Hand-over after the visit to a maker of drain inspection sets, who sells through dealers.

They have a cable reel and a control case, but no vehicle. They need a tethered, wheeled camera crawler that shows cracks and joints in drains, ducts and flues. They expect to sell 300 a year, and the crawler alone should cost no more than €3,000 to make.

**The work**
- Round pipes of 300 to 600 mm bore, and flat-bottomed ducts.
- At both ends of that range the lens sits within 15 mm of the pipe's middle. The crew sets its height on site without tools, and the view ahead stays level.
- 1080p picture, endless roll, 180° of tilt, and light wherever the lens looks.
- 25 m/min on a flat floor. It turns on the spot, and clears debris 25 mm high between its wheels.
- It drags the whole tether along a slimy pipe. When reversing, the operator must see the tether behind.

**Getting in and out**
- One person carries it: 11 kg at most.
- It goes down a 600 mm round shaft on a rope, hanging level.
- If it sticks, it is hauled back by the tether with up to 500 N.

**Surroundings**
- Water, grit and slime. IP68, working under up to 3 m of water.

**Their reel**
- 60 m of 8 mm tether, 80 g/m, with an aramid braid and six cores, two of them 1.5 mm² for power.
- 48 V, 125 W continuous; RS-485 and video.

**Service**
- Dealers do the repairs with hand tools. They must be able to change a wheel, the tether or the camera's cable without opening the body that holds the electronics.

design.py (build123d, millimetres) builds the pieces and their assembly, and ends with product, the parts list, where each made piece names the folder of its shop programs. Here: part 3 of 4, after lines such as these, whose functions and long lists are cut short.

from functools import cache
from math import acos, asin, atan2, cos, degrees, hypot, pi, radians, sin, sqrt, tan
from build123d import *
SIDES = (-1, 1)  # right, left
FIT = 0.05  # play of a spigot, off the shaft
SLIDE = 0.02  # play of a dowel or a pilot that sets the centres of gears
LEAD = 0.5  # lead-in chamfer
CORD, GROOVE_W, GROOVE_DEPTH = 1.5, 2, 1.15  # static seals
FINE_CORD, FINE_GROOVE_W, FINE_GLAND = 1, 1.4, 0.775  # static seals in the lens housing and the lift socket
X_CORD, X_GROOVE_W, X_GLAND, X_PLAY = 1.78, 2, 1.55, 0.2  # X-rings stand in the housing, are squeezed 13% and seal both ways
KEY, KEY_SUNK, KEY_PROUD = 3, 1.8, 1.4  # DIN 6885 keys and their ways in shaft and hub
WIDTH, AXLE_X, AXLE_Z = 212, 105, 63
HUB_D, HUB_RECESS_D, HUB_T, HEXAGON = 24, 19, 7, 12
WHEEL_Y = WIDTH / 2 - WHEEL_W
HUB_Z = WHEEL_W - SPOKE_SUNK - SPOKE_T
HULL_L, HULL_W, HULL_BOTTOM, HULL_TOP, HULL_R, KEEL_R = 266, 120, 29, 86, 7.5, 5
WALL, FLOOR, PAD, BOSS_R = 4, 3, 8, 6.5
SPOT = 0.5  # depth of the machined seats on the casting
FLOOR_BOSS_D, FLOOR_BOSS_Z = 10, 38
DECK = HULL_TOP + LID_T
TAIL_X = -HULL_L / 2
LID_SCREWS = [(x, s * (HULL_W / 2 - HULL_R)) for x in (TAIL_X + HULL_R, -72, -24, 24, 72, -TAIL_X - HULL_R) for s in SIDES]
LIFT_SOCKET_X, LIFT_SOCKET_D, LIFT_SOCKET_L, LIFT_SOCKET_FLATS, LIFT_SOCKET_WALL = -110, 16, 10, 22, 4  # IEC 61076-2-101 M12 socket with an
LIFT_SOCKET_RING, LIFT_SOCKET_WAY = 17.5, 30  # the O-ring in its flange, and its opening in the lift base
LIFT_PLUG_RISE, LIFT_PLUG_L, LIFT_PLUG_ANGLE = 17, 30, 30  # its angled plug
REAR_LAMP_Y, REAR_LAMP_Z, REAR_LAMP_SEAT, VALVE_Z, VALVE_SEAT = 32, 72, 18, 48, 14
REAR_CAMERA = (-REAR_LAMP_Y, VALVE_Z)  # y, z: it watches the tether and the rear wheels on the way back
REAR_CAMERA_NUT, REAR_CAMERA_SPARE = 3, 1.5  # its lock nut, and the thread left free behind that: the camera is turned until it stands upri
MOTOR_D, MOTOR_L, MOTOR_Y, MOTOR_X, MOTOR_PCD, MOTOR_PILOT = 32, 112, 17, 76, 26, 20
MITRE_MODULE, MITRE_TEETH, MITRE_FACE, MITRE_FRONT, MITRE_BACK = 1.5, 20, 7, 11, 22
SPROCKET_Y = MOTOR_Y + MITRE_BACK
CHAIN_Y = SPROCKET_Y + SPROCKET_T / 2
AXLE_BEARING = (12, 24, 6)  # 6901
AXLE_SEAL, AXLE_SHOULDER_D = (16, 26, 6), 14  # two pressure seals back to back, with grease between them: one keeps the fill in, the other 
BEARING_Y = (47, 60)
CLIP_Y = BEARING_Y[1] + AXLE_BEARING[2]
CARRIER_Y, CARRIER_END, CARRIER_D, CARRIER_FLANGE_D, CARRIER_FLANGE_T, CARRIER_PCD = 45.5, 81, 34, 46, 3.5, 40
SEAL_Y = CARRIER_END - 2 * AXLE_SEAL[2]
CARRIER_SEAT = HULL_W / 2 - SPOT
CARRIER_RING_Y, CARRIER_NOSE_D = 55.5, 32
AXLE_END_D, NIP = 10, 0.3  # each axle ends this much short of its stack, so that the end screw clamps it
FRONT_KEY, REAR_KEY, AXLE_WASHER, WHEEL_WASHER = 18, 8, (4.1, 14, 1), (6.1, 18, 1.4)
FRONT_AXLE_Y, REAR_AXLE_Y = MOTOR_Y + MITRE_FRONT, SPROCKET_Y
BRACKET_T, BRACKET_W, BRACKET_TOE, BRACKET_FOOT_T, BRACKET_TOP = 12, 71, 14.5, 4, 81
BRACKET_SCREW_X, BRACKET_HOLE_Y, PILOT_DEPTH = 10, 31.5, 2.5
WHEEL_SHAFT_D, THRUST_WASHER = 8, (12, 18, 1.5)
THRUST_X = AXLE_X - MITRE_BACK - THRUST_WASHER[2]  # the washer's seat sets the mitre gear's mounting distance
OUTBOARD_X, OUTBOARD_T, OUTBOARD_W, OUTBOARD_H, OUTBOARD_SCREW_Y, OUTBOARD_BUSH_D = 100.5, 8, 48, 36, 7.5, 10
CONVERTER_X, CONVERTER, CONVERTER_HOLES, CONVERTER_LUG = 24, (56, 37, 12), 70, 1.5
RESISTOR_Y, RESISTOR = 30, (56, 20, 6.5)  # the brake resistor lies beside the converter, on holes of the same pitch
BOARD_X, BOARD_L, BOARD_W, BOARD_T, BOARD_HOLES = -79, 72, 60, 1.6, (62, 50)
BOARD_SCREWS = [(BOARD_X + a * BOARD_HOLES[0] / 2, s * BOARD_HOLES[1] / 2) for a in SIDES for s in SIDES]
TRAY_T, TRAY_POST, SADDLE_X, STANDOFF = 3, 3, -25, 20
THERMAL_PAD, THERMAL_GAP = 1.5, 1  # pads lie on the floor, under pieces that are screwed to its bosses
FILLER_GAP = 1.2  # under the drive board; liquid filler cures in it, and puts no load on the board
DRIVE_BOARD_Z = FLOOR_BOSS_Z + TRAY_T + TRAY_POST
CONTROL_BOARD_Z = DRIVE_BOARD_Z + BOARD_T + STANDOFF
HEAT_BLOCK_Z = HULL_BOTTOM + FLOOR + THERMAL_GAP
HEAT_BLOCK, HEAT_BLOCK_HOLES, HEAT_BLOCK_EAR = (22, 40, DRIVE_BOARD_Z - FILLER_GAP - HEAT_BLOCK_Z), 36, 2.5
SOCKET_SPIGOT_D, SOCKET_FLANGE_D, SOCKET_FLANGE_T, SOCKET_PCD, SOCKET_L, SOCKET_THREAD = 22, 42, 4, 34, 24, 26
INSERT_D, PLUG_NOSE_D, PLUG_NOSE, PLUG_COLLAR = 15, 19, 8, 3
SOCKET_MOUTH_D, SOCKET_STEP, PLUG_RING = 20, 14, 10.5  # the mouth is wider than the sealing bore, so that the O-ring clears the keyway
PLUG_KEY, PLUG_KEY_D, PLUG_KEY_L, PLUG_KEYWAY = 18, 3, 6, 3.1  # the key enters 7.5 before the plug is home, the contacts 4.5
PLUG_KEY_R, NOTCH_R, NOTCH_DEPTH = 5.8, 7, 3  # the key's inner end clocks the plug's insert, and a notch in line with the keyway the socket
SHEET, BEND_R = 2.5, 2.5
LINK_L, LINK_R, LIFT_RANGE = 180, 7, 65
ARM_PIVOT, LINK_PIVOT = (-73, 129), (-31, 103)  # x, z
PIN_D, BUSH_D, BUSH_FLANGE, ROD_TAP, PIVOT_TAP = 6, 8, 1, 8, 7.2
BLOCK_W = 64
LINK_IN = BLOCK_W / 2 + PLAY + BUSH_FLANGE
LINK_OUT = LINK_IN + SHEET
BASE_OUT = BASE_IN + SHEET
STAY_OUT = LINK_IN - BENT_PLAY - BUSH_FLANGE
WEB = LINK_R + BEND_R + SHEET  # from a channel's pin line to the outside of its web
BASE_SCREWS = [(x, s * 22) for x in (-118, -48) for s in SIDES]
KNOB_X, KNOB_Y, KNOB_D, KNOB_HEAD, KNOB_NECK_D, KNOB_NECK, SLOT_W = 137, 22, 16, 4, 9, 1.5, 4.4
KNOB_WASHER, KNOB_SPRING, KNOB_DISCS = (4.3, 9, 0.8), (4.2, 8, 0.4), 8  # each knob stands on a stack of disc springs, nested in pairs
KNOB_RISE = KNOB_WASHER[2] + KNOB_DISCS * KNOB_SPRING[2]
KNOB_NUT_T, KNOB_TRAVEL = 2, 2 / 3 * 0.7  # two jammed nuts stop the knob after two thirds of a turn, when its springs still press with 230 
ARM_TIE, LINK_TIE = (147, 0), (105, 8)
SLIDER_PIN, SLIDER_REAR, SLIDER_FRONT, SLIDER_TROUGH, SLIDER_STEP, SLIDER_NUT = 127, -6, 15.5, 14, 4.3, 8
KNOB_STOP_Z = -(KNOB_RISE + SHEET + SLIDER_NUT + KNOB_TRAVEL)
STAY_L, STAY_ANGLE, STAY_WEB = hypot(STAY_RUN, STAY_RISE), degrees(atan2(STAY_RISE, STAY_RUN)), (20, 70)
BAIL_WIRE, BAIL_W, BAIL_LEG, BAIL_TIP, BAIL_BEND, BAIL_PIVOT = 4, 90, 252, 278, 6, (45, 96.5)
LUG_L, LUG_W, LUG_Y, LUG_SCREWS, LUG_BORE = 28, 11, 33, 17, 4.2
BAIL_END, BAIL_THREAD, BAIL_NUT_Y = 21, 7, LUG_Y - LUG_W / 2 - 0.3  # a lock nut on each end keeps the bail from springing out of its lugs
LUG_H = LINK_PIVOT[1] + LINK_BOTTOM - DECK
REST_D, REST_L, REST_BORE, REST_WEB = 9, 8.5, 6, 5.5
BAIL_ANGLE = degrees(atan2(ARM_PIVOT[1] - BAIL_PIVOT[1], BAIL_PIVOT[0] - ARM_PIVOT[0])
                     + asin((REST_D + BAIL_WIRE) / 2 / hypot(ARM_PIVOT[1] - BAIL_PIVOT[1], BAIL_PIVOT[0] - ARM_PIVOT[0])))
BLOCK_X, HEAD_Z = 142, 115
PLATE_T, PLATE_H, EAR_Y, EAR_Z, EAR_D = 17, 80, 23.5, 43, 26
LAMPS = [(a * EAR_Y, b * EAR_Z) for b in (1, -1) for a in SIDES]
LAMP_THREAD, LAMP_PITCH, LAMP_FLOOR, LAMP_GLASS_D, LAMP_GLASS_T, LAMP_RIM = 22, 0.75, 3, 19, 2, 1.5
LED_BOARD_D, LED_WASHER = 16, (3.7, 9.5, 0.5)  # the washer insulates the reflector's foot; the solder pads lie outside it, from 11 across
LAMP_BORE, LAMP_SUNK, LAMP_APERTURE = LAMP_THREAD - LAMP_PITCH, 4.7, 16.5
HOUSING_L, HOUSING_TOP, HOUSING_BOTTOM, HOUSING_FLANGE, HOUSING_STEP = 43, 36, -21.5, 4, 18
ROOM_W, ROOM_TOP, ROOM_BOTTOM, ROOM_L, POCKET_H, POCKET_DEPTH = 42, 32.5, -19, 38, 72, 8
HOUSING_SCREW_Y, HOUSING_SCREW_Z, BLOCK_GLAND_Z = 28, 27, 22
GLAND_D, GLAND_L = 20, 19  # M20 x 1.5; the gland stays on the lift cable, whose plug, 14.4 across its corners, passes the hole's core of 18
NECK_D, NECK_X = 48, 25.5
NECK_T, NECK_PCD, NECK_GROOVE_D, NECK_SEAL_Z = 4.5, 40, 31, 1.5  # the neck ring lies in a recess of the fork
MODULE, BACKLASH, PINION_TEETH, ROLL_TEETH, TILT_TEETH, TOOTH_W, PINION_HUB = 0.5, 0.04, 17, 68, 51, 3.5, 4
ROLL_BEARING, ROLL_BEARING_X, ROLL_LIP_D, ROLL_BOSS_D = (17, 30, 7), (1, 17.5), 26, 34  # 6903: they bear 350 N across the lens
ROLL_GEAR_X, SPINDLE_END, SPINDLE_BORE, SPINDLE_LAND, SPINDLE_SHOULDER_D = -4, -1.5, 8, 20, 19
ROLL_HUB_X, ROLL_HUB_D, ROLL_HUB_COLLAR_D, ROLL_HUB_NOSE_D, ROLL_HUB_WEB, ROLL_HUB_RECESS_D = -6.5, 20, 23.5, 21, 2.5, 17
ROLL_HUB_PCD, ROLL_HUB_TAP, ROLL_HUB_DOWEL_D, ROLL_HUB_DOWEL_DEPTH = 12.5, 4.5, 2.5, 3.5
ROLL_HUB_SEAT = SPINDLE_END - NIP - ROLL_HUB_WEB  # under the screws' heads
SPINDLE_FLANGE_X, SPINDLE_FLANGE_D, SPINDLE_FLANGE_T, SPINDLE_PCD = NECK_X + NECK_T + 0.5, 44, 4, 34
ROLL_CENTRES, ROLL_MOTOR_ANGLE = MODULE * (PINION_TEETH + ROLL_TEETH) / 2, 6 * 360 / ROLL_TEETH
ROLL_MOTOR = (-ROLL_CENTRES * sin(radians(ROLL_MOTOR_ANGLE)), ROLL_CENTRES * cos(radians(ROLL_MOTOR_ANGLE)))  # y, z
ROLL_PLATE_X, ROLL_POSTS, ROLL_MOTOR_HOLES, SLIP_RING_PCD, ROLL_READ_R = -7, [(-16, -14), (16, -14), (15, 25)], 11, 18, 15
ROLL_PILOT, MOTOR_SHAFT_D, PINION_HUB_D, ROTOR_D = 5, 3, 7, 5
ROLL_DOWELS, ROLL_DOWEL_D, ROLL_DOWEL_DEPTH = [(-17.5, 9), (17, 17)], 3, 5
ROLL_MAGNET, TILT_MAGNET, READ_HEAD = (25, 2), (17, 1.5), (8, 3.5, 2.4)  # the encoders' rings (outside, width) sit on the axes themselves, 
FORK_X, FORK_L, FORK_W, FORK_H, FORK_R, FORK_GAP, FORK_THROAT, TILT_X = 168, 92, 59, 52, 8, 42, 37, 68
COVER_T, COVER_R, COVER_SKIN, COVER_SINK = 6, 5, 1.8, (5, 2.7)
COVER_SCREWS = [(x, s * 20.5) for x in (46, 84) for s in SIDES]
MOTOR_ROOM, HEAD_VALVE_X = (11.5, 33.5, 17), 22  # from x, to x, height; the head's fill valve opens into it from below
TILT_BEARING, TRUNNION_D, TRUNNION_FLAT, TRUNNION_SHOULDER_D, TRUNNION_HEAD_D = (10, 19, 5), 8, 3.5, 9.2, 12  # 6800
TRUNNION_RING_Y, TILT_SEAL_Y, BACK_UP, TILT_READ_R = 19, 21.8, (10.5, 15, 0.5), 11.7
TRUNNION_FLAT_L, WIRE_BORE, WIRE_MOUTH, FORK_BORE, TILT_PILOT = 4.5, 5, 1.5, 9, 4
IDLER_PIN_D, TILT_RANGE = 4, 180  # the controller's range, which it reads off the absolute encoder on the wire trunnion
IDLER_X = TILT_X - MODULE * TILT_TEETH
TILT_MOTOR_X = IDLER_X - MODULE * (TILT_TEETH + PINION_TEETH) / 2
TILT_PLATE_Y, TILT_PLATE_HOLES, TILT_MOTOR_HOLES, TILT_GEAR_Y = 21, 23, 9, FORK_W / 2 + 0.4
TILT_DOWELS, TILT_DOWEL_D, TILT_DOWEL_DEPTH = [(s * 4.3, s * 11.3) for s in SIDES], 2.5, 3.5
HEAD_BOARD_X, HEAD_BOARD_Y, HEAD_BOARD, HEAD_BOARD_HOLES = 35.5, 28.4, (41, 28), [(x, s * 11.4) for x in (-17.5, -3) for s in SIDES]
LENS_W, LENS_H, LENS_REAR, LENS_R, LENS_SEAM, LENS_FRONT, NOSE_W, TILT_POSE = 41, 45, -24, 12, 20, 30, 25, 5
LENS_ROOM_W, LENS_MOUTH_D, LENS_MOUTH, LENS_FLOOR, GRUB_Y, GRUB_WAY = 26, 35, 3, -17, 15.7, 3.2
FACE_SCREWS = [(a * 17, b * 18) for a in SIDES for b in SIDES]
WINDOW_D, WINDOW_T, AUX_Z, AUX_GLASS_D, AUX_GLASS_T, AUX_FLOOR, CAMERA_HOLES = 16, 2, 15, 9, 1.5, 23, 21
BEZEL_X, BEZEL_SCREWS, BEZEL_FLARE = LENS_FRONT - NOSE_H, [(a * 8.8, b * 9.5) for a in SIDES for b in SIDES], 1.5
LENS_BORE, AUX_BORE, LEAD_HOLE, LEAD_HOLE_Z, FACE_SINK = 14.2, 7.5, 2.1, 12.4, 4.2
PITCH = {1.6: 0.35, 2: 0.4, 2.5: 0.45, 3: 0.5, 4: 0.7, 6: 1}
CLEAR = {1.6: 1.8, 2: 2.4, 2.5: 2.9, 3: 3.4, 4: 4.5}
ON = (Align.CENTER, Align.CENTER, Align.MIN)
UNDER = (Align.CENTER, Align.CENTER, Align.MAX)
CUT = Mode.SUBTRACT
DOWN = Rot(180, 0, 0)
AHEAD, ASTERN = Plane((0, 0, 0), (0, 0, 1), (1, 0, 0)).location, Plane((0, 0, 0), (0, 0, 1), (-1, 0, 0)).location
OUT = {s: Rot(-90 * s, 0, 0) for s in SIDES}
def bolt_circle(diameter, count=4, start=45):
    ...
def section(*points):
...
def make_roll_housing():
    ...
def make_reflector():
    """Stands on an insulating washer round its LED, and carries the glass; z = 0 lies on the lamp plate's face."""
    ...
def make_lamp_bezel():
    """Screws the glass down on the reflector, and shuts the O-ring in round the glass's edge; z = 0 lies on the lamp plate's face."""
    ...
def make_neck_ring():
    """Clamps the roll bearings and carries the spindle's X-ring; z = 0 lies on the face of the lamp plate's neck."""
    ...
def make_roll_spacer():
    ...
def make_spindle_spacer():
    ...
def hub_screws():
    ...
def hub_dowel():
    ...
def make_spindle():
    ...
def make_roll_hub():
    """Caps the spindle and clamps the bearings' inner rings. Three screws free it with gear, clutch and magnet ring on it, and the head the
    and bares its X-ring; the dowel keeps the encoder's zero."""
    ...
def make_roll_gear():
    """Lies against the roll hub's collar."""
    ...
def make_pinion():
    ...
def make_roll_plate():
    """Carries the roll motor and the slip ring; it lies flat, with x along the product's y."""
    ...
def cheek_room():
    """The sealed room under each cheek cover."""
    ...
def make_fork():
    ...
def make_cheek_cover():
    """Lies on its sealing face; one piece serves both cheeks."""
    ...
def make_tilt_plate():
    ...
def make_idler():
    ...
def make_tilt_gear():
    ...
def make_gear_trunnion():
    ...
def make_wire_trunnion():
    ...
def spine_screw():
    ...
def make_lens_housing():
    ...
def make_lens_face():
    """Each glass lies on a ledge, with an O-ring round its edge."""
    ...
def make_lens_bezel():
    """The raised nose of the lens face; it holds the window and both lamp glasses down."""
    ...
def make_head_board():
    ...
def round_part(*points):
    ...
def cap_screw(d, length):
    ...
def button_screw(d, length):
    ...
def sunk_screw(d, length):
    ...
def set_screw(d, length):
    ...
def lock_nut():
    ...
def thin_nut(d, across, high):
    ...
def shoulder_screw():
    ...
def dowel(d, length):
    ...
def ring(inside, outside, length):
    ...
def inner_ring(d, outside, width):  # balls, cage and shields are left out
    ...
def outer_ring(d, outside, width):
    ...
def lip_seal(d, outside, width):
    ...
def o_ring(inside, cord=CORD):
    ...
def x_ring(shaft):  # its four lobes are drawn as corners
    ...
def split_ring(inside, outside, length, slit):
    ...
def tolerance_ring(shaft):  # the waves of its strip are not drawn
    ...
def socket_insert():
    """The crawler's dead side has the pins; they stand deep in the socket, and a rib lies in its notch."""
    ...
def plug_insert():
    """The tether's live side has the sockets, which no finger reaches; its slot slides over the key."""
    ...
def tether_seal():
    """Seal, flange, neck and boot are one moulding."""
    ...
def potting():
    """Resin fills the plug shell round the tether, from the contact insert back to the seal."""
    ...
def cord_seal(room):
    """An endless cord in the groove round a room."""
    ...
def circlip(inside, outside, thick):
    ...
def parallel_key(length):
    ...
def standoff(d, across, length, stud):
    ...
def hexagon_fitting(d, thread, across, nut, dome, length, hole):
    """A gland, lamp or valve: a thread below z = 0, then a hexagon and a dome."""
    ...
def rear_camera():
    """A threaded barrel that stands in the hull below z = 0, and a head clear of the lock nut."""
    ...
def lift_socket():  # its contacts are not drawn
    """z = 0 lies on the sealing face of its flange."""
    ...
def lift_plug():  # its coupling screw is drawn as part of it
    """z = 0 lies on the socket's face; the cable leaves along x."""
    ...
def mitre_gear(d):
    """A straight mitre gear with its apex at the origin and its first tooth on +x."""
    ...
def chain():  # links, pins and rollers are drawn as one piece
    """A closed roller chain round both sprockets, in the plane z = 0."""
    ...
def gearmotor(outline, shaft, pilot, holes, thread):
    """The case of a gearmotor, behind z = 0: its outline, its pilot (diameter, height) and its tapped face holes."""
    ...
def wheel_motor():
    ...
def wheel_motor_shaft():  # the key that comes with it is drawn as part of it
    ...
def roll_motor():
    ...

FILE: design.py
def tilt_motor():
    with BuildPart() as case:
        Box(10, 12, 12, align=UNDER)
        with BuildSketch():
            Circle(6)
            Rectangle(10, 12, mode=Mode.INTERSECT)
        extrude(amount=-28)
    return gearmotor(case.part, 3, (TILT_PILOT - SLIDE, 0.7), [(0, s * TILT_MOTOR_HOLES / 2) for s in SIDES], 1.6)


@cache
def d_shaft(length):
    with BuildPart() as p:
        revolve(section((0, -2.9), (3, -2.9), (3, length, 0.3), (0, length)), Axis.Z)
        with Locations((1, 0, 2)):
            Box(1, 3, length, align=(Align.MIN, Align.CENTER, Align.MIN), mode=CUT)
    return p.part


def slip_ring_case():
    with BuildPart() as p:
        revolve(section((0, -17), (12.4, -17), (12.4, -2), (24, -2), (24, 0), (5.2, 0), (5.2, -3), (0, -3)), Axis.Z)
        with Locations(bolt_circle(SLIP_RING_PCD, 3, 30)):
            bore(CLEAR[2], 2)
    return p.part


def floor_unit(length, width, height):
    """The converter or the brake resistor: a case that lies on a gap pad, with a lug on a boss at each end."""
    with BuildPart() as p:
        with BuildSketch():
            RectangleRounded(length, width, 2)
        extrude(amount=height)
        with BuildSketch(Plane.XY.offset(FLOOR_BOSS_Z - HULL_BOTTOM - FLOOR - THERMAL_GAP)):
            SlotCenterToCenter(CONVERTER_HOLES, 10)
            with GridLocations(CONVERTER_HOLES, 0, 2, 1):
                Circle(CLEAR[3] / 2, mode=CUT)
        extrude(amount=CONVERTER_LUG)
    return p.part


def camera_module():
    with BuildPart() as p:
        Box(22, 16, 26, align=UNDER)
        with BuildSketch():
            SlotCenterToCenter(CAMERA_HOLES, 4.4, rotation=90)
            with GridLocations(0, CAMERA_HOLES, 1, 2):
                Circle(CLEAR[2] / 2, mode=CUT)
        extrude(amount=-2)
        revolve(section((0, 0), (14, 0), (14, 7.5, LEAD), (10, 7.5), (8, 6.5), (0, 7)), Axis.Z)
    return p.part


@cache
def led_module(d):
    return round_part((0, 0), (d, 0), (d, BOARD_T), (3.6, BOARD_T), (3.6, BOARD_T + 0.6), (2.4, BOARD_T + 1.5), (0, BOARD_T + 1.8))


@cache
def auxiliary_led():
    """A notch in its board lets the leads up to the pads on its front."""
    with BuildPart() as p:
        revolve(section((0, 0), (AUX_BORE - 0.5, 0), (AUX_BORE - 0.5, BOARD_T), (2.6, BOARD_T), (2.6, BOARD_T + 1, 0.4), (0, BOARD_T + 1)), Axis.Z)
        with BuildSketch():
            with Locations((LEAD_HOLE_Z - AUX_Z - 1, 0)):
                SlotCenterToCenter(2, LEAD_HOLE + 0.2)
        extrude(amount=BOARD_T, mode=CUT)
    return p.part


def block(length, width, height):
    with BuildPart() as p:
        Box(length, width, height, align=ON)
    return p.part


# ---------------------------------------------------------------- assembly

if __name__ == "__main__":
    corners = [(a, s) for a in (1, -1) for s in SIDES]  # front right, front left, rear right, rear left
    axles = [Pos(a * AXLE_X, 0, AXLE_Z) * OUT[s] for a, s in corners]
    stacks = [axle_at * Pos(0, 0, start) for axle_at, start in zip(axles, [FRONT_AXLE_Y] * 2 + [REAR_AXLE_Y] * 2)]
    wheels = [axle_at * Pos(0, 0, WHEEL_Y) * Rot(0, 0, 0 if a > 0 else -60) for axle_at, (a, s) in zip(axles, corners)]
    motors = [Pos(MOTOR_X, s * MOTOR_Y, AXLE_Z) * AHEAD for s in SIDES]
    clocked = Rot(0, 0, 180 / MITRE_TEETH)
    mitres = [motor * clocked * Pos(0, 0, AXLE_X - MOTOR_X) * DOWN for motor in motors]
    tail = Pos(TAIL_X + SPOT, 0, AXLE_Z) * ASTERN
    arm, link = Pos(ARM_PIVOT[0], 0, ARM_PIVOT[1]), Pos(LINK_PIVOT[0], 0, LINK_PIVOT[1])
    stay, slider = link * Rot(0, -STAY_ANGLE, 0), arm * Pos(SLIDER_PIN, 0, 0)
    ties = [arm * Pos(ARM_TIE[0], 0, ARM_TIE[1]), link * Pos(LINK_TIE[0], 0, LINK_TIE[1])]
    sideways = lambda place, y: [place * Pos(0, s * y, 0) * OUT[s] for s in SIDES]
    bail = Pos(BAIL_PIVOT[0], 0, BAIL_PIVOT[1]) * Rot(0, BAIL_ANGLE, 0)
    lamp_block = Pos(BLOCK_X, 0, HEAD_Z)
    roll = lamp_block * AHEAD
    lamps = [lamp_block * Pos(PLATE_T, y, z) * AHEAD for y, z in LAMPS]
    roll_plate = lamp_block * Pos(ROLL_PLATE_X - SHEET, 0, 0) * Plane.YZ.location
    roll_drive = lamp_block * Pos(ROLL_PLATE_X - SHEET, *ROLL_MOTOR) * AHEAD
    roll_shaft = roll_drive * Rot(0, 0, ROLL_MOTOR_ANGLE)
    roll_pinion = roll_shaft * Pos(0, 0, ROLL_GEAR_X - ROLL_PLATE_X + SHEET)
    fork = Pos(FORK_X, 0, HEAD_Z)
    tilt = fork * Pos(TILT_X, 0, 0)
    lens = tilt * Rot(0, -TILT_POSE, 0)
    tilt_drive = fork * Pos(TILT_MOTOR_X, -TILT_PLATE_Y, 0) * OUT[-1]
    tilt_shaft = tilt_drive * Rot(0, 0, TILT_POSE * TILT_TEETH / PINION_TEETH)
    tilt_pinion = tilt_shaft * Pos(0, 0, TILT_GEAR_Y + TOOTH_W - TILT_PLATE_Y) * DOWN
    idler = fork * Pos(IDLER_X, -TILT_GEAR_Y, 0) * OUT[-1] * Rot(0, 0, -TILT_POSE)
    grub = Pos(3, 0, TOOTH_W + PINION_HUB / 2) * AHEAD
    head_board = fork * Pos(HEAD_BOARD_X, HEAD_BOARD_Y, 0) * OUT[1]
    camera = lens * Pos(LENS_SEAM - LENS_MOUTH + 0.5, 0, 0) * AHEAD
    bedded = GROOVE_DEPTH / 2  # a squeezed cord lies midway in its groove
    x_play = (X_GROOVE_W - X_CORD) / 2
    lift_outlet = Pos(LIFT_SOCKET_X, 0, DECK - LIFT_SOCKET_WALL)
    lift_elbow = lift_outlet * Pos(0, 0, LIFT_SOCKET_L) * Rot(0, 0, LIFT_PLUG_ANGLE)
    knobs = [arm * Pos(KNOB_X, s * KNOB_Y, WEB) for s in SIDES]
    auxiliaries = [lens * Pos(0, 0, s * AUX_Z) * AHEAD * Rot(0, 0, 90 - 90 * s) for s in SIDES]

    carrier, front_axle, rear_axle, sprocket, rim, tyre = make_bearing_carrier(), make_front_axle(), make_rear_axle(), make_sprocket(), make_rim(), make_tyre()
    inner_spacer, outer_spacer, lower_link, thumb_screw, reflector = make_inner_spacer(), make_outer_spacer(), make_lower_link(), make_thumb_screw(), make_reflector()
    pivot_shaft, tie_rod, bail_rest, pinion, cheek_cover = make_pivot_shaft(), make_tie_rod(), make_bail_rest(), make_pinion(), make_cheek_cover()
    dirt_shield, lamp_bezel, read_head, knob_nut = make_dirt_shield(), make_lamp_bezel(), block(*READ_HEAD), thin_nut(4, 7, KNOB_NUT_T)
    motor_case, motor_shaft, motor_mitre, axle_mitre, roller_chain = wheel_motor(), wheel_motor_shaft(), mitre_gear(WHEEL_SHAFT_D), mitre_gear(AXLE_END_D), chain()
    pivot_screw, cheek_seal = shoulder_screw(), cord_seal(cheek_room())
    bush = round_part((PIN_D + FIT, -SHEET), (BUSH_D + 0.04, -SHEET, 0.3), (BUSH_D + 0.04, 0), (12, 0), (12, BUSH_FLANGE), (PIN_D + FIT, BUSH_FLANGE))
    bushes_out = [*sideways(arm, LINK_OUT), *sideways(link, LINK_OUT), *sideways(stay, STAY_OUT), *sideways(slider, STAY_OUT)]
    bushes_in = [place * DOWN for pivot in (arm, link) for place in sideways(pivot * Pos(LINK_L, 0, 0), LINK_IN)]

    assembly = Compound(children=[
        Location() * make_hull(),  # Hull-1
        Pos(0, 0, HULL_TOP) * make_lid(),  # Lid-1
        Pos(0, 0, HULL_TOP + bedded) * cord_seal(hull_room()),  # Lid seal-1
        *[Pos(x, y, DECK) * sunk_screw(4, 12) for x, y in LID_SCREWS],  # Lid screw
        lift_outlet * lift_socket(),  # Lift socket-1
        lift_outlet * Pos(0, 0, -FINE_GLAND / 2) * o_ring(LIFT_SOCKET_RING, FINE_CORD),  # Lift socket seal-1
        lift_outlet * Pos(0, 0, LIFT_SOCKET_WALL) * thin_nut(LIFT_SOCKET_D, 19, 3),  # Lift socket nut-1
        lift_elbow * lift_plug(),  # Lift plug-1
        *[Pos(TAIL_X + SPOT, s * REAR_LAMP_Y, REAR_LAMP_Z) * ASTERN * hexagon_fitting(12, 7, 15, 3, 14, 7, 0) for s in SIDES],  # Rear lamp
        Pos(TAIL_X + SPOT, *REAR_CAMERA) * ASTERN * rear_camera(),  # Rear camera-1
        Pos(TAIL_X + SPOT, *REAR_CAMERA) * ASTERN * thin_nut(12, 15, REAR_CAMERA_NUT),  # Rear camera nut-1
        Pos(TAIL_X + SPOT, REAR_LAMP_Y, VALVE_Z) * ASTERN * hexagon_fitting(8, 7, 11, 4, 9.5, 18, 0),  # Fill valve-1
        Pos(MOTOR_X, 0, FLOOR_BOSS_Z) * make_motor_bracket(),  # Motor bracket-1
        *[Pos(MOTOR_X, s * BRACKET_HOLE_Y, FLOOR_BOSS_Z - 4) * dowel(3, 8) for s in SIDES],  # Bracket dowel
        *[Pos(MOTOR_X + BRACKET_SCREW_X, s * BRACKET_HOLE_Y, FLOOR_BOSS_Z + BRACKET_FOOT_T) * button_screw(4, 8) for s in SIDES],  # Bracket screw
        *[motor * motor_case for motor in motors],  # Wheel motor
        *[motor * clocked * motor_shaft for motor in motors],  # Wheel motor shaft
        *[motor * Pos(x, y, BRACKET_T / 2) * sunk_screw(3, 10) for motor in motors for x, y in bolt_circle(MOTOR_PCD)],  # Motor screw
        *[motor * Pos(0, 0, THRUST_X - MOTOR_X) * ring(*THRUST_WASHER) for motor in motors],  # Thrust washer
        *[place * motor_mitre for place in mitres],  # Motor mitre gear
        *[place * Pos(WHEEL_SHAFT_D / 2 + KEY - KEY_SUNK + 3, 0, MITRE_BACK - 2.3) * AHEAD * set_screw(3, 3) for place in mitres],  # Mitre set screw
        Pos(OUTBOARD_X, 0, FLOOR_BOSS_Z) * make_outboard_bracket(),  # Outboard bracket-1
        *[motor * Pos(0, 0, OUTBOARD_X - OUTBOARD_T / 2 - MOTOR_X) * ring(WHEEL_SHAFT_D + 0.04, OUTBOARD_BUSH_D + 0.04, OUTBOARD_T) for motor in motors],  # Outboard bush
        *[Pos(x, y, FLOOR_BOSS_Z + OUTBOARD_H) * cap_screw(4, 40) for x, y in outboard_screws()],  # Outboard screw
        *[place * Pos(0, 0, MOTOR_Y) * axle_mitre for place in axles[:2]],  # Axle mitre gear
        *[place * front_axle for place in stacks[:2]],  # Front axle
        *[place * rear_axle for place in stacks[2:]],  # Rear axle
        *[place * Pos((AXLE_END_D - 0.03) / 2 - KEY_SUNK, 0, BEARING_Y[0] - FRONT_KEY / 2) * parallel_key(FRONT_KEY) for place in axles[:2]],  # Front key
        *[place * Pos((AXLE_END_D - 0.03) / 2 - KEY_SUNK, 0, BEARING_Y[0] - REAR_KEY / 2) * parallel_key(REAR_KEY) for place in axles[2:]],  # Rear key
        *[place * DOWN * ring(*AXLE_WASHER) for place in stacks],  # Axle washer
        *[place * Pos(0, 0, -AXLE_WASHER[2]) * DOWN * button_screw(4, 10) for place in stacks],  # Axle screw
        *[place * Pos(0, 0, SPROCKET_Y) * sprocket for place in axles],  # Sprocket
        *[Pos(0, s * CHAIN_Y, AXLE_Z) * OUT[s] * roller_chain for s in SIDES],  # Chain
        *[place * Pos(0, 0, CARRIER_Y) * carrier for place in axles],  # Bearing carrier
        *[place * Pos(0, 0, CARRIER_RING_Y) * o_ring(31.5) for place in axles],  # Carrier seal
        *[place * Pos(x, y, CARRIER_SEAT + CARRIER_FLANGE_T) * cap_screw(3, 8) for place in axles for x, y in bolt_circle(CARRIER_PCD)],  # Carrier screw
        *[place * Pos(0, 0, y) * inner_ring(*AXLE_BEARING) for y in BEARING_Y for place in axles],  # Axle bearing inner
        *[place * Pos(0, 0, y) * outer_ring(*AXLE_BEARING) for y in BEARING_Y for place in axles],  # Axle bearing outer
        *[place * Pos(0, 0, BEARING_Y[0] + AXLE_BEARING[2]) * inner_spacer for place in axles],  # Inner spacer
        *[place * Pos(0, 0, BEARING_Y[0] + AXLE_BEARING[2]) * outer_spacer for place in axles],  # Outer spacer
        *[place * Pos(0, 0, CLIP_Y + 0.05) * circlip(20.5, 25.2, 1.2) for place in axles],  # Axle circlip
        *[place * seat * lip_seal(*AXLE_SEAL) for seat in (Pos(0, 0, SEAL_Y), Pos(0, 0, CARRIER_END) * DOWN) for place in axles],  # Axle seal
        *[place * Pos(0, 0, CARRIER_END) * dirt_shield for place in axles],  # Dirt shield
        *[place * rim for place in wheels],  # Rim
        *[place * tyre for place in wheels],  # Tyre
        *[place * Pos(0, 0, HUB_Z + HUB_T) * ring(*WHEEL_WASHER) for place in wheels],  # Wheel washer
        *[place * Pos(0, 0, HUB_Z + HUB_T + WHEEL_WASHER[2]) * button_screw(6, 12) for place in wheels],  # Wheel screw
        Pos(CONVERTER_X, 0, HULL_BOTTOM + FLOOR) * block(CONVERTER[0] - 2, CONVERTER[1] - 2, THERMAL_PAD),  # Thermal pad-1

        Pos(CONVERTER_X, 0, HULL_BOTTOM + FLOOR + THERMAL_GAP) * floor_unit(*CONVERTER),  # Converter-1
        *[Pos(x, y, FLOOR_BOSS_Z + CONVERTER_LUG) * cap_screw(3, 6) for x, y in converter_screws(0)],  # Converter screw
        Pos(CONVERTER_X, RESISTOR_Y, HULL_BOTTOM + FLOOR) * block(RESISTOR[0] - 2, RESISTOR[1] - 2, THERMAL_PAD),  # Resistor pad-1
        Pos(CONVERTER_X, RESISTOR_Y, HULL_BOTTOM + FLOOR + THERMAL_GAP) * floor_unit(*RESISTOR),  # Brake resistor-1
        *[Pos(x, y, FLOOR_BOSS_Z + CONVERTER_LUG) * cap_screw(3, 6) for x, y in converter_screws(RESISTOR_Y)],  # Resistor screw
        Pos(BOARD_X, 0, FLOOR_BOSS_Z) * make_board_carrier(),  # Board carrier-1
        Pos(BOARD_X, 0, HEAT_BLOCK_Z) * make_heat_block(),  # Heat block-1
        Pos(BOARD_X, 0, HULL_BOTTOM + FLOOR) * block(HEAT_BLOCK[0] - 1, HEAT_BLOCK[1] - 1, THERMAL_PAD),  # Bridge pad-1
        *[Pos(x, y, FLOOR_BOSS_Z + HEAT_BLOCK_EAR) * sunk_screw(3, 6) for x, y in heat_block_screws()],  # Heat block screw
        Pos(BOARD_X, 0, DRIVE_BOARD_Z - FILLER_GAP) * block(HEAT_BLOCK[0] - 1, HEAT_BLOCK[1] - 1, FILLER_GAP),  # Gap filler-1
        Pos(BOARD_X, 0, DRIVE_BOARD_Z) * make_drive_board(),  # Drive board-1
        *[Pos(x, y, DRIVE_BOARD_Z + BOARD_T) * standoff(3, 5.5, STANDOFF, 12) for x, y in BOARD_SCREWS],  # Board standoff
        Pos(BOARD_X, 0, CONTROL_BOARD_Z) * make_control_board(),  # Control board-1
        *[Pos(x, y, CONTROL_BOARD_Z + BOARD_T) * cap_screw(3, 6) for x, y in BOARD_SCREWS],  # Board screw
        tail * make_tail_socket(),  # Tail socket-1
        tail * Pos(0, 0, -4) * o_ring(19.5),  # Socket seal-1
        *[tail * Pos(x, y, SOCKET_FLANGE_T) * sunk_screw(3, 8) for x, y in bolt_circle(SOCKET_PCD)],  # Socket screw
        tail * Pos(0, 0, PLUG_NOSE) * socket_insert(),  # Socket insert-1
        tail * make_plug_shell(),  # Plug shell-1
        tail * Pos(PLUG_KEY_R, 0, PLUG_KEY) * AHEAD * dowel(PLUG_KEY_D, PLUG_KEY_L),  # Plug key-1
        tail * Pos(0, 0, PLUG_NOSE) * plug_insert(),  # Plug insert-1
        tail * potting(),  # Potting-1
        tail * Pos(0, 0, PLUG_RING) * o_ring(16.5),  # Plug seal-1
        tail * make_lock_ring(),  # Lock ring-1
        tail * tether_seal(),  # Tether seal-1
        tail * make_tail_sleeve(),  # Tail sleeve-1
        Pos(0, 0, DECK) * make_lift_base(),  # Lift base-1
        *[Pos(x, y, DECK + SHEET) * button_screw(4, 8) for x, y in BASE_SCREWS],  # Base screw
        arm * make_lift_arm(),  # Lift arm-1
        *[link * Pos(0, y, 0) * OUT[-1] * lower_link for y in (-LINK_IN, LINK_OUT)],  # Lower link
        stay * make_stay(),  # Stay-1
        slider * make_slider(),  # Slider-1
        slider * OUT[1] * make_slider_pin(),  # Slider pin-1
        *[knob * ring(*KNOB_WASHER) for knob in knobs],  # Knob washer
        *[knob * Pos(0, 0, KNOB_WASHER[2]) * ring(*KNOB_SPRING[:2], KNOB_DISCS * KNOB_SPRING[2]) for knob in knobs],  # Knob spring
        *[knob * Pos(0, 0, KNOB_RISE) * thumb_screw for knob in knobs],  # Thumb screw
        *[knob * Pos(0, 0, KNOB_RISE + KNOB_STOP_Z - k * KNOB_NUT_T) * knob_nut for k in (1, 2) for knob in knobs],  # Knob nut
        *[place * bush for place in bushes_out + bushes_in],  # Bush
        *[place * OUT[1] * pivot_shaft for place in (arm, link)],  # Pivot shaft
        *[place * OUT[1] * tie_rod for place in ties],  # Tie rod
        *[place * button_screw(3, 8) for tie in ties for place in sideways(tie, LINK_OUT)],  # Tie screw
        *[place * button_screw(3, 8) for place in sideways(link, BASE_OUT)],  # Shaft screw
        *[place * bail_rest for place in sideways(arm, BASE_OUT)],  # Bail rest
        *[place * cap_screw(3, 14) for place in sideways(arm, BASE_OUT + REST_WEB)],  # Rest screw
        *[place * pivot_screw for pivot in (arm, link) for place in sideways(pivot * Pos(LINK_L, 0, 0), BLOCK_W / 2)],  # Shoulder screw
        bail * make_bail(),  # Bail-1
        *[place * DOWN * lock_nut() for place in sideways(bail, BAIL_NUT_Y)],  # Bail nut
        Pos(BAIL_PIVOT[0], -LUG_Y, DECK) * make_bail_lug(),  # Bail lug-1
        Pos(BAIL_PIVOT[0], LUG_Y, DECK) * make_left_bail_lug(),  # Left bail lug-1
        *[Pos(x, y, DECK + LUG_H) * sunk_screw(4, 14) for x, y in lug_screws()],  # Lug screw
        lamp_block * make_lamp_plate(),  # Lamp plate-1
        lamp_block * make_roll_housing(),  # Roll housing-1
        lamp_block * Pos(bedded, 0, 0) * Plane.YZ.location * cord_seal(plate_pocket()),  # Housing seal-1
        *[lamp_block * Pos(-4, s * HOUSING_SCREW_Y, 0) * AHEAD * dowel(3, 8) for s in SIDES],  # Housing dowel
        *[lamp_block * Pos(-HOUSING_STEP, y, z) * ASTERN * cap_screw(3, 25) for y, z in housing_screws()[:2]],  # Upper housing screw
        *[lamp_block * Pos(-HOUSING_FLANGE, y, z) * ASTERN * cap_screw(3, 10) for y, z in housing_screws()[2:]],  # Lower housing screw
        lamp_block * Pos(-HOUSING_L, 0, BLOCK_GLAND_Z) * ASTERN * hexagon_fitting(GLAND_D, 5, 24, 3, 22, GLAND_L, 6.2),  # Block gland-1
        *[place * Pos(0, 0, LAMP_FLOOR - PLATE_T) * led_module(LED_BOARD_D) for place in lamps],  # Main LED
        *[place * Pos(0, 0, LAMP_FLOOR + BOARD_T - PLATE_T) * ring(*LED_WASHER) for place in lamps],  # LED washer
        *[place * reflector for place in lamps],  # Reflector
        *[place * Pos(0, 0, -LAMP_SUNK - LAMP_GLASS_T) * ring(0, LAMP_GLASS_D, LAMP_GLASS_T) for place in lamps],  # Lamp glass
        *[place * Pos(0, 0, -LAMP_SUNK - LAMP_GLASS_T / 2) * o_ring(LAMP_GLASS_D) for place in lamps],  # Lamp seal
        *[place * lamp_bezel for place in lamps],  # Lamp bezel
        *[roll * Pos(0, 0, x) * inner_ring(*ROLL_BEARING) for x in ROLL_BEARING_X],  # Roll bearing inner
        *[roll * Pos(0, 0, x) * outer_ring(*ROLL_BEARING) for x in ROLL_BEARING_X],  # Roll bearing outer
        roll * Pos(0, 0, ROLL_BEARING_X[0] + ROLL_BEARING[2]) * make_roll_spacer(),  # Roll spacer-1
        roll * Pos(0, 0, ROLL_BEARING_X[0] + ROLL_BEARING[2]) * make_spindle_spacer(),  # Spindle spacer-1
        roll * Pos(0, 0, NECK_X) * make_neck_ring(),  # Neck ring-1
        roll * Pos(0, 0, NECK_X + bedded) * o_ring(31.5),  # Neck seal-1
        roll * Pos(0, 0, NECK_X + NECK_SEAL_Z + x_play) * x_ring(SPINDLE_LAND),  # Roll seal-1
        *[roll * Pos(x, y, NECK_X + NECK_T) * sunk_screw(3, 10) for x, y in bolt_circle(NECK_PCD, start=0)],  # Neck screw
        roll * make_spindle(),  # Spindle-1
        roll * Pos(0, 0, SPINDLE_FLANGE_X + SPINDLE_FLANGE_T + bedded) * o_ring(11),  # Spindle seal-1
        *[roll * Pos(x, y, SPINDLE_FLANGE_X) * DOWN * sunk_screw(3, 10) for x, y in bolt_circle(SPINDLE_PCD)],  # Spindle screw
        roll * Pos(0, 0, ROLL_GEAR_X) * make_roll_gear(),  # Roll gear-1
        roll * Pos(0, 0, ROLL_GEAR_X) * tolerance_ring(ROLL_HUB_D),  # Roll clutch-1
        roll * make_roll_hub(),  # Roll hub-1
        roll * Pos(*hub_dowel(), SPINDLE_END + ROLL_HUB_DOWEL_DEPTH) * DOWN * dowel(ROLL_HUB_DOWEL_D, 6),  # Hub dowel-1
        *[roll * Pos(x, y, ROLL_HUB_SEAT) * DOWN * cap_screw(2, 6) for x, y in hub_screws()],  # Hub screw
        roll * Pos(0, 0, ROLL_HUB_X + 2 * FIT) * ring(ROLL_HUB_D + FIT, *ROLL_MAGNET),  # Roll encoder ring-1
        roll * Pos(0, -ROLL_READ_R, ROLL_PLATE_X) * read_head,  # Roll encoder-1
        roll_plate * make_roll_plate(),  # Roll plate-1
        *[lamp_block * Pos(POCKET_DEPTH, y, z) * ASTERN * standoff(2.5, 4, POCKET_DEPTH - ROLL_PLATE_X, 4) for y, z in ROLL_POSTS],  # Roll standoff
        *[lamp_block * Pos(POCKET_DEPTH + ROLL_DOWEL_DEPTH, y, z) * ASTERN * dowel(ROLL_DOWEL_D, 22) for y, z in ROLL_DOWELS],  # Roll dowel
        *[roll_plate * Pos(y, z, 0) * DOWN * cap_screw(2.5, 8) for y, z in ROLL_POSTS],  # Roll plate screw
        roll_drive * roll_motor(),  # Roll motor-1
        roll_shaft * d_shaft(13),  # Roll motor shaft-1
        *[roll_drive * Pos(s * ROLL_MOTOR_HOLES / 2, 0, SHEET) * cap_screw(2, 6) for s in SIDES],  # Roll motor screw
        *[place * pinion for place in (roll_pinion, tilt_pinion)],  # Pinion
        *[place * grub * set_screw(2, 2) for place in (roll_pinion, tilt_pinion)],  # Pinion set screw
        roll_plate * slip_ring_case(),  # Slip ring-1
        roll_plate * round_part((0, -2.9), (ROTOR_D, -2.9), (ROTOR_D, 9, 0.3), (0, 9)),  # Slip ring rotor-1
        roll_plate * Pos(0, 0, 3.7) * split_ring(ROTOR_D - 0.1, SPINDLE_BORE + 0.1, 4, 1.5),  # Rotor sleeve-1
        *[roll_plate * Pos(x, y, -2) * DOWN * cap_screw(2, 4) for x, y in bolt_circle(SLIP_RING_PCD, 3, 30)],  # Slip ring screw
        roll_plate * Pos(12, 15.5, 0) * DOWN * block(12, 8, 14),  # Block connector-1
        fork * make_fork(),  # Fork-1
        fork * Pos(HEAD_VALVE_X, 0, -FORK_H / 2) * DOWN * hexagon_fitting(8, 9, 11, 2, 9.5, 4.5, 0),  # Head valve-1
        *[place * cheek_cover for place in sideways(fork, FORK_W / 2)],  # Cheek cover
        *[place * cheek_seal for place in sideways(fork, FORK_W / 2 - bedded)],  # Cheek seal
        *[place * Pos(x, z, COVER_T - COVER_SINK[1]) * cap_screw(2.5, 8) for place in sideways(fork, FORK_W / 2) for x, z in COVER_SCREWS],  # Cover screw
        tilt_drive * make_tilt_plate(),  # Tilt plate-1
        *[tilt_drive * Pos(x, y, -TILT_DOWEL_DEPTH) * dowel(TILT_DOWEL_D, 6) for x, y in TILT_DOWELS],  # Tilt dowel
        *[tilt_drive * Pos(0, s * TILT_PLATE_HOLES / 2, SHEET) * cap_screw(2, 6) for s in SIDES],  # Tilt plate screw
        tilt_drive * tilt_motor(),  # Tilt motor-1
        tilt_shaft * d_shaft(12),  # Tilt motor shaft-1
        *[tilt_drive * Pos(0, s * TILT_MOTOR_HOLES / 2, SHEET) * cap_screw(1.6, 5) for s in SIDES],  # Tilt motor screw
        idler * make_idler(),  # Idler-1
        fork * Pos(IDLER_X, 6 - FORK_W / 2, 0) * OUT[-1] * dowel(IDLER_PIN_D, 10),  # Idler pin-1
        *[place * inner_ring(*TILT_BEARING) for place in sideways(tilt, FORK_W / 2 - TILT_BEARING[2])],  # Tilt bearing inner
        *[place * outer_ring(*TILT_BEARING) for place in sideways(tilt, FORK_W / 2 - TILT_BEARING[2])],  # Tilt bearing outer
        lens * OUT[-1] * make_gear_trunnion(),  # Gear trunnion-1
        lens * OUT[1] * make_wire_trunnion(),  # Wire trunnion-1
        lens * OUT[-1] * Pos(0, 0, TILT_GEAR_Y) * make_tilt_gear(),  # Tilt gear-1
        lens * OUT[-1] * Pos(0, 0, TILT_GEAR_Y) * tolerance_ring(TRUNNION_HEAD_D),  # Tilt clutch-1
        lens * OUT[1] * Pos(0, 0, TILT_GEAR_Y) * ring(TRUNNION_HEAD_D + FIT, *TILT_MAGNET),  # Tilt encoder ring-1
        tilt * OUT[1] * Pos(0, TILT_READ_R, FORK_W / 2) * read_head,  # Tilt encoder-1
        *[place * x_ring(TILT_BEARING[0]) for place in sideways(tilt, TILT_SEAL_Y + x_play)],  # Trunnion seal
        *[place * ring(*BACK_UP) for place in sideways(tilt, TILT_SEAL_Y + X_GROOVE_W)],  # Back-up ring
        *[place * o_ring(6.5, FINE_CORD) for place in sideways(lens, TRUNNION_RING_Y)],  # Shank seal
        *[lens * Pos(TRUNNION_FLAT + 6, s * GRUB_Y, 0) * AHEAD * set_screw(3, 6) for s in SIDES],  # Trunnion set screw
        head_board * make_head_board(),  # Head board-1
        *[head_board * Pos(x, y, BOARD_T) * cap_screw(2, 6) for x, y in HEAD_BOARD_HOLES],  # Head board screw
        lens * make_lens_housing(),  # Lens housing-1
        lens * spine_screw() * sunk_screw(2, 4),  # Spine screw-1
        lens * make_lens_face(),  # Lens face-1
        lens * Pos(LENS_SEAM - bedded, 0, 0) * AHEAD * o_ring(LENS_MOUTH_D),  # Face seal-1
        *[lens * Pos(LENS_SEAM + 2, y, z) * AHEAD * cap_screw(2, 6) for y, z in FACE_SCREWS],  # Face screw
        camera * camera_module(),  # Camera-1
        *[camera * Pos(0, s * CAMERA_HOLES / 2, -2) * DOWN * cap_screw(2, 6) for s in SIDES],  # Camera screw
        lens * Pos(BEZEL_X - WINDOW_T, 0, 0) * AHEAD * ring(0, WINDOW_D, WINDOW_T),  # Window-1
        lens * Pos(BEZEL_X - WINDOW_T / 2, 0, 0) * AHEAD * o_ring(WINDOW_D, FINE_CORD),  # Window seal-1
        *[place * Pos(0, 0, AUX_FLOOR) * auxiliary_led() for place in auxiliaries],  # Auxiliary LED
        *[lens * Pos(LENS_SEAM - LENS_MOUTH, 0, s * LEAD_HOLE_Z) * AHEAD * ring(1.3, LEAD_HOLE - FIT, AUX_FLOOR + LENS_MOUTH - LENS_SEAM) for s in SIDES],  # Lead sleeve
        *[place * Pos(0, 0, BEZEL_X - AUX_GLASS_T) * ring(0, AUX_GLASS_D, AUX_GLASS_T) for place in auxiliaries],  # Auxiliary glass
        *[place * Pos(0, 0, BEZEL_X - AUX_GLASS_T / 2) * o_ring(AUX_GLASS_D, FINE_CORD) for place in auxiliaries],  # Auxiliary seal
        lens * make_lens_bezel(),  # Lens bezel-1
        *[lens * Pos(LENS_FRONT, y, z) * AHEAD * sunk_screw(2, 6) for y, z in BEZEL_SCREWS],  # Bezel screw
    ])

    # ------------------------------------------------------------ the product

    def copies(piece, *numbers):
        return [f"{piece}-{n}" for n in numbers]

    def every(piece, count):
        return copies(piece, *range(1, count + 1))

    def first(*pieces):
        return [f"{piece}-1" for piece in pieces]

    def made(material, finish, *names):
        return {name: {"folder": name.lower().replace(" ", "_"), "material": material, "finish": finish} for name in names}

    def bought(what, finish=None, material=None, grams=None, threads=None, **more):
        return {key: value for key, value in dict(bought=what, finish=finish, material=material, grams=grams, threads=threads, **more).items() if value}

    def thread(male, d, start, end, pitch=None):
        start, end = ([0, 0, z] if isinstance(z, (int, float)) else list(z) for z in (start, end))
        return {"male": male, "d": d, "pitch": pitch or PITCH[d], "from": start, "to": end}

    def face_threads(d, holes):
        return [thread(False, d, (x, y, 0), (x, y, -2.2 * d)) for x, y in holes]

    def put(names, way=None, travel=30):
        names = [names] if isinstance(names, str) else names
        return {"put": names, "from": list(way), "travel": travel} if way else {"put": names}

    def group(name, *steps):
        return {"group": name, "steps": list(steps)}

    def cable(d, finish, *legs):
        """Each leg is a body, the frame in which its points are given, and its points as (x, y, z, heading)."""
        return {"d": d, "finish": finish, "through": [[body, list((frame * Pos(x, y, z)).position), list((frame * Pos(*way)).position - frame.position)]
                                                      for body, frame, points in legs for x, y, z, way in points]}

    STEEL, STAINLESS, FREE_CUTTING, ALLOY, RUBBER = "stainless steel", "stainless steel 304", "stainless steel 303", "aluminium 6061-T6", "black rubber"
    X, Y, Z, BACK, RIGHT, BELOW = (1, 0, 0), (0, 1, 0), (0, 0, 1), (-1, 0, 0), (0, -1, 0), (0, 0, -1)
    WHEELS, HANDS = ("front right wheel", "front left wheel", "rear right wheel", "rear left wheel"), ("right", "left")
    GAZE = (cos(radians(TILT_POSE)), 0, sin(radians(TILT_POSE)))
    at = lambda place: list(place.position)
    outward = lambda n: (0, SIDES[(n - 1) % 2], 0)
    inward = lambda n: (0, -SIDES[(n - 1) % 2], 0)
    four_of = lambda piece, n: copies(piece, *range(4 * n - 3, 4 * n + 1))
    both_sides = lambda piece, start=0, travel=30, way=outward: [put(f"{piece}-{start + n}", way(n), travel) for n in (1, 2)]
    axle_of = lambda n: f"Front axle-{n}" if n < 3 else f"Rear axle-{n - 2}"
    key_of = lambda n: f"Front key-{n}" if n < 3 else f"Rear key-{n - 2}"
    races = lambda kind, n: [f"{kind} bearing inner-{n}", f"{kind} bearing outer-{n}"]
    o_rings = {"Carrier seal": 31.5, "Socket seal": 19.5, "Plug seal": 16.5, "Neck seal": 31.5, "Spindle seal": 11, "Lamp seal": LAMP_GLASS_D, "Face seal": LENS_MOUTH_D}
    fine_o_rings = {"Shank seal": 6.5, "Window seal": WINDOW_D, "Auxiliary seal": AUX_GLASS_D, "Lift socket seal": LIFT_SOCKET_RING}
    lugs = first("Bail lug", "Left bail lug")
    fasteners = {
        "ISO10642 M4x12": ["Lid screw"], "ISO10642 M4x14": ["Lug screw"], "ISO10642 M3x6": ["Heat block screw"], "ISO10642 M3x8": ["Socket screw"], "ISO10642 M3x10": ["Motor screw", "Spindle screw", "Neck screw"], "ISO10642 M2x6": ["Bezel screw"], "ISO10642 M2x4": ["Spine screw"],
        "ISO7380 M4x8": ["Bracket screw", "Base screw"], "ISO7380 M4x10": ["Axle screw"], "ISO7380 M3x8": ["Tie screw", "Shaft screw"], "ISO7380 M6x12": ["Wheel screw"],
        "ISO4762 M4x40": ["Outboard screw"], "ISO4762 M3x6": ["Converter screw", "Resistor screw", "Board screw"], "ISO4762 M3x8": ["Carrier screw"], "ISO4762 M3x10": ["Lower housing screw"],
        "ISO4762 M3x14": ["Rest screw"], "ISO4762 M3x25": ["Upper housing screw"], "ISO4762 M2.5x8": ["Roll plate screw", "Cover screw"],
        "ISO4762 M2x4": ["Slip ring screw"], "ISO4762 M2x6": ["Roll motor screw", "Hub screw", "Tilt plate screw", "Head board screw", "Face screw", "Camera screw"], "ISO4762 M1.6x5": ["Tilt motor screw"],
        "ISO4026 M3x3": ["Mitre set screw"], "ISO4026 M2x2": ["Pinion set screw"], "ISO4026 M3x6": ["Trunnion set screw"],
        "ISO2338 3x8": ["Bracket dowel", "Housing dowel"], "ISO2338 4x10": ["Idler pin"], "ISO2338 3x6": ["Plug key"], "ISO2338 3x22": ["Roll dowel"], "ISO2338 2.5x6": ["Tilt dowel", "Hub dowel"],
        "ISO10511 M4": ["Bail nut"], "ISO7089 M4": ["Knob washer"], "ISO4035 M4": ["Knob nut"]}
    WHEEL_MOTOR = "DC gear motor 32 mm, 24 V 50 W, 103:1, with encoder and long keyed shaft"
    ROLL_GEARMOTOR = "DC gear motor 16 mm, 12 V 1 W, 300:1"
    TILT_GEARMOTOR = "DC gear motor 12 mm, 12 V 1 W, 1000:1"
    SLIP_RING = "capsule slip ring 12.4 mm, 12 ways, 2 A, for 1080p video"

    pieces = {
        **made(STAINLESS, STEEL, "Hull", "Lift base", "Lift arm", "Lower link", "Stay", "Roll plate", "Tilt plate", "Front axle", "Rear axle", "Spindle", "Gear trunnion", "Wire trunnion"),
        **made(FREE_CUTTING, STEEL, "Pivot shaft", "Tie rod", "Slider pin", "Thumb screw", "Bail lug", "Left bail lug", "Bail rest", "Lamp bezel",
               "Pinion", "Roll hub", "Tail socket", "Plug shell", "Tail sleeve"),
        **made(ALLOY, "aluminium", "Lid", "Motor bracket", "Outboard bracket", "Heat block", "Bearing carrier", "Inner spacer", "Outer spacer", "Rim", "Slider", "Lamp plate", "Roll housing", "Reflector",
               "Neck ring", "Roll spacer", "Spindle spacer", "Fork", "Cheek cover", "Lens housing", "Lens face", "Lens bezel"),
        **made("acetal (POM)", "black plastic", "Dirt shield"),
        **made("stainless spring steel 301", STEEL, "Bail"),
        **made("brass C360", "brass", "Roll gear", "Tilt gear", "Idler", "Lock ring"),
        **made("case-hardening steel 16MnCr5", "blackened steel", "Sprocket"),
        **made("rubber NR", RUBBER, "Tyre"),
        **made("PA12", "white plastic", "Board carrier"),
        **made("FR4", "green plastic", "Drive board", "Control board", "Head board"),
        **{name: bought(what, STEEL, STAINLESS) for what, names in fasteners.items() for name in names},
        **{name: bought(f"ORING {inside}x{cord}", RUBBER, "rubber NBR") for cord, sizes in ((CORD, o_rings), (FINE_CORD, fine_o_rings)) for name, inside in sizes.items()},
        **{name: bought(f"endless O-ring cord {CORD} mm, NBR 70", RUBBER, "rubber NBR") for name in ("Lid seal", "Housing seal", "Cheek seal")},
        **{f"{kind} bearing {race}": bought(f"BEARING {number}") for kind, number in (("Axle", 6901), ("Roll", 6903), ("Tilt", 6800)) for race in ("inner", "outer")},
        "Axle seal": bought("pressure shaft seal 16 x 26 x 6 for 5 bar, short lip and dust lip, NBR, stainless spring", RUBBER, "rubber NBR", 3),
        "Roll seal": bought("rotary X-ring 20.35 x 1.78, NBR 70, greased", RUBBER, "rubber NBR"),
        "Trunnion seal": bought("rotary X-ring 10.2 x 1.78, NBR 70, greased", RUBBER, "rubber NBR"),
        "Back-up ring": bought("back-up ring 10.5 x 15 x 0.5, PTFE", "white plastic", "PTFE"),
        "Tether seal": bought("sealing grommet with a bend-relief boot 21 x 41 for 8 mm cable, NBR 70", "light grey rubber", "rubber NBR"),
        "Axle circlip": bought("circlip DIN 472 24 x 1.2", "blackened steel", "spring steel", flexible=True),
        "Front key": bought(f"parallel key DIN 6885 3 x 3 x {FRONT_KEY}", "steel", "steel C45"),
        "Rear key": bought(f"parallel key DIN 6885 3 x 3 x {REAR_KEY}", "steel", "steel C45"),
        "Roll clutch": bought("torque-limiting tolerance ring 20 x 3.5, slips at 1.2 N m", STEEL, "stainless spring steel 301"),
        "Tilt clutch": bought("torque-limiting tolerance ring 12 x 3.5, slips at 0.7 N m", STEEL, "stainless spring steel 301"),
        "Knob spring": bought("stack of 8 disc springs DIN 2093 A 8 x 4.2 x 0.4, nested in pairs, 4 pairs in series, 4.0 free", STEEL, "stainless spring steel 301"),
        "Thrust washer": bought("thrust washer 12 x 18 x 1.5, PTFE-lined bronze", "brass", "phosphor bronze"),
        "Outboard bush": bought("plain bush 8 x 10 x 8, PTFE-lined bronze", "brass", "phosphor bronze"),
        "Axle washer": bought("serrated lock washer NF E 25-511 L, 4.1 x 14 x 1", STEEL, STAINLESS),
        "Wheel washer": bought("serrated lock washer NF E 25-511 L, 6.1 x 18 x 1.4", STEEL, STAINLESS),
        "Shoulder screw": bought("shoulder screw 6 x 4, M4 x 6", STEEL, STAINLESS, threads=[thread(True, 4, 0, -6)]),
        "Bush": bought("flanged polymer plain bearing 6 x 8 x 3.5", "light grey plastic", "acetal (POM)"),
        "Board standoff": bought("hexagon standoff M3 x 20, male and female, stud 12", "brass", "brass C360", threads=[thread(True, 3, 0, -12), thread(False, 3, STANDOFF, STANDOFF - 8)]),
        "Roll standoff": bought("hexagon standoff M2.5 x 15, male and female, stud 4", "brass", "brass C360", threads=[thread(True, 2.5, 0, -4), thread(False, 2.5, 15, 7)]),
        "Motor mitre gear": bought("mitre gear module 1.5, 20 teeth, hardened, bore 8 with keyway, short hub", "blackened steel", "steel C45",
                                   threads=[thread(False, 3, (9, 0, MITRE_BACK - 2.3), (4 + KEY_PROUD, 0, MITRE_BACK - 2.3))]),
        "Axle mitre gear": bought("mitre gear module 1.5, 20 teeth, hardened, bore 10 with keyway, short hub", "blackened steel", "steel C45"),
        "Chain": bought("roller chain ISO 606 04, 6 x 2.8, 86 links", "steel", "steel C45", 62),
        "Wheel motor": bought(WHEEL_MOTOR, "blackened steel", grams=490, threads=face_threads(3, bolt_circle(MOTOR_PCD))),
        "Wheel motor shaft": bought(WHEEL_MOTOR, "steel", grams=8),
        "Roll motor": bought(ROLL_GEARMOTOR, "steel", grams=20, threads=face_threads(2, [(s * ROLL_MOTOR_HOLES / 2, 0) for s in SIDES])),
        "Roll motor shaft": bought(ROLL_GEARMOTOR, "steel", grams=1),
        "Tilt motor": bought(TILT_GEARMOTOR, "steel", grams=13, threads=face_threads(1.6, [(0, s * TILT_MOTOR_HOLES / 2) for s in SIDES])),
        "Tilt motor shaft": bought(TILT_GEARMOTOR, "steel", grams=1),
        "Slip ring": bought(SLIP_RING, "black plastic", grams=8),
        "Slip ring rotor": bought(SLIP_RING, "black plastic", grams=2),
        "Rotor sleeve": bought("silicone tube 5 x 8 x 4, slit", "white rubber", "silicone"),  # it lets the rotor find its own axis, and air pass to the head
        "Converter": bought("potted DC-DC converter 48 V to 24 V 200 W, input 36 to 75 V", "black paint", grams=70),
        "Thermal pad": bought("thermal gap pad 54 x 35 x 1.5", "grey rubber", "silicone"),
        "Bridge pad": bought("self-adhesive thermal gap pad 21 x 39 x 1.5, 3 W/mK", "grey rubber", "silicone"),
        "Gap filler": bought("two-part liquid thermal gap filler, 3.5 W/mK, cures in place", "grey rubber", "silicone"),
        "Brake resistor": bought("flat aluminium-clad brake resistor 10 ohm, 40 W on a heat sink, with leads", "aluminium", grams=22),
        "Resistor pad": bought("self-adhesive thermal gap pad 54 x 18 x 1.5, 3 W/mK", "grey rubber", "silicone"),
        "Lift socket": bought("M12 panel socket, A-coded, 12 ways, 1.5 A, IP68, rear-mounted in M16 x 1.5, with leads", "chrome", "brass C360", 16,
                              [thread(True, LIFT_SOCKET_D, LIFT_SOCKET_L, 1, 1.5), thread(False, 12, LIFT_SOCKET_L, 2, 1)]),
        "Lift socket nut": bought("lock nut M16 x 1.5, 19 across flats", "chrome", "brass C360", threads=[thread(False, LIFT_SOCKET_D, 0, 3, 1.5)]),
        "Lift plug": bought("M12 angled plug, A-coded, 12 ways, 1.5 A, IP68, moulded on its cable", "black plastic", grams=14, threads=[thread(True, 12, 0, -6, 1)]),
        "Block gland": bought("cable gland M20 x 1.5, IP68, with a reducing seal for 5 to 9 mm", "chrome", "brass C360", 34, [thread(True, GLAND_D, 0, -5, 1.5)]),
        "Rear lamp": bought("sealed LED lamp M12 x 1, 3.2 V 1 W, IP68", "chrome", "brass C360", 12, [thread(True, 12, 0, -7, 1)]),
        "Rear camera": bought("sealed camera M12 x 1, 12 V 0.6 W, IP68", "chrome", "brass C360", 16, [thread(True, 12, REAR_CAMERA_NUT + REAR_CAMERA_SPARE, -7, 1)]),
        "Rear camera nut": bought("lock nut M12 x 1, 15 across flats", "chrome", "brass C360", threads=[thread(False, 12, 0, REAR_CAMERA_NUT, 1)]),
        "Fill valve": bought("Schrader tank valve M8 x 1 with seal and cap", "chrome", "brass C360", 10, [thread(True, 8, 0, -7, 1)]),
        "Head valve": bought("flush fill valve M8 x 1 with seal and cap", "chrome", "brass C360", 6, [thread(True, 8, 0, -9, 1)]),
        "Socket insert": bought("contact insert 15 mm with a key rib, 6 pins, 5 A", "black plastic", grams=5),
        "Plug insert": bought("contact insert 15 mm with a key slot, 6 sockets, 5 A", "black plastic", grams=4),
        "Potting": bought("epoxy potting resin", "black plastic", grams=3),
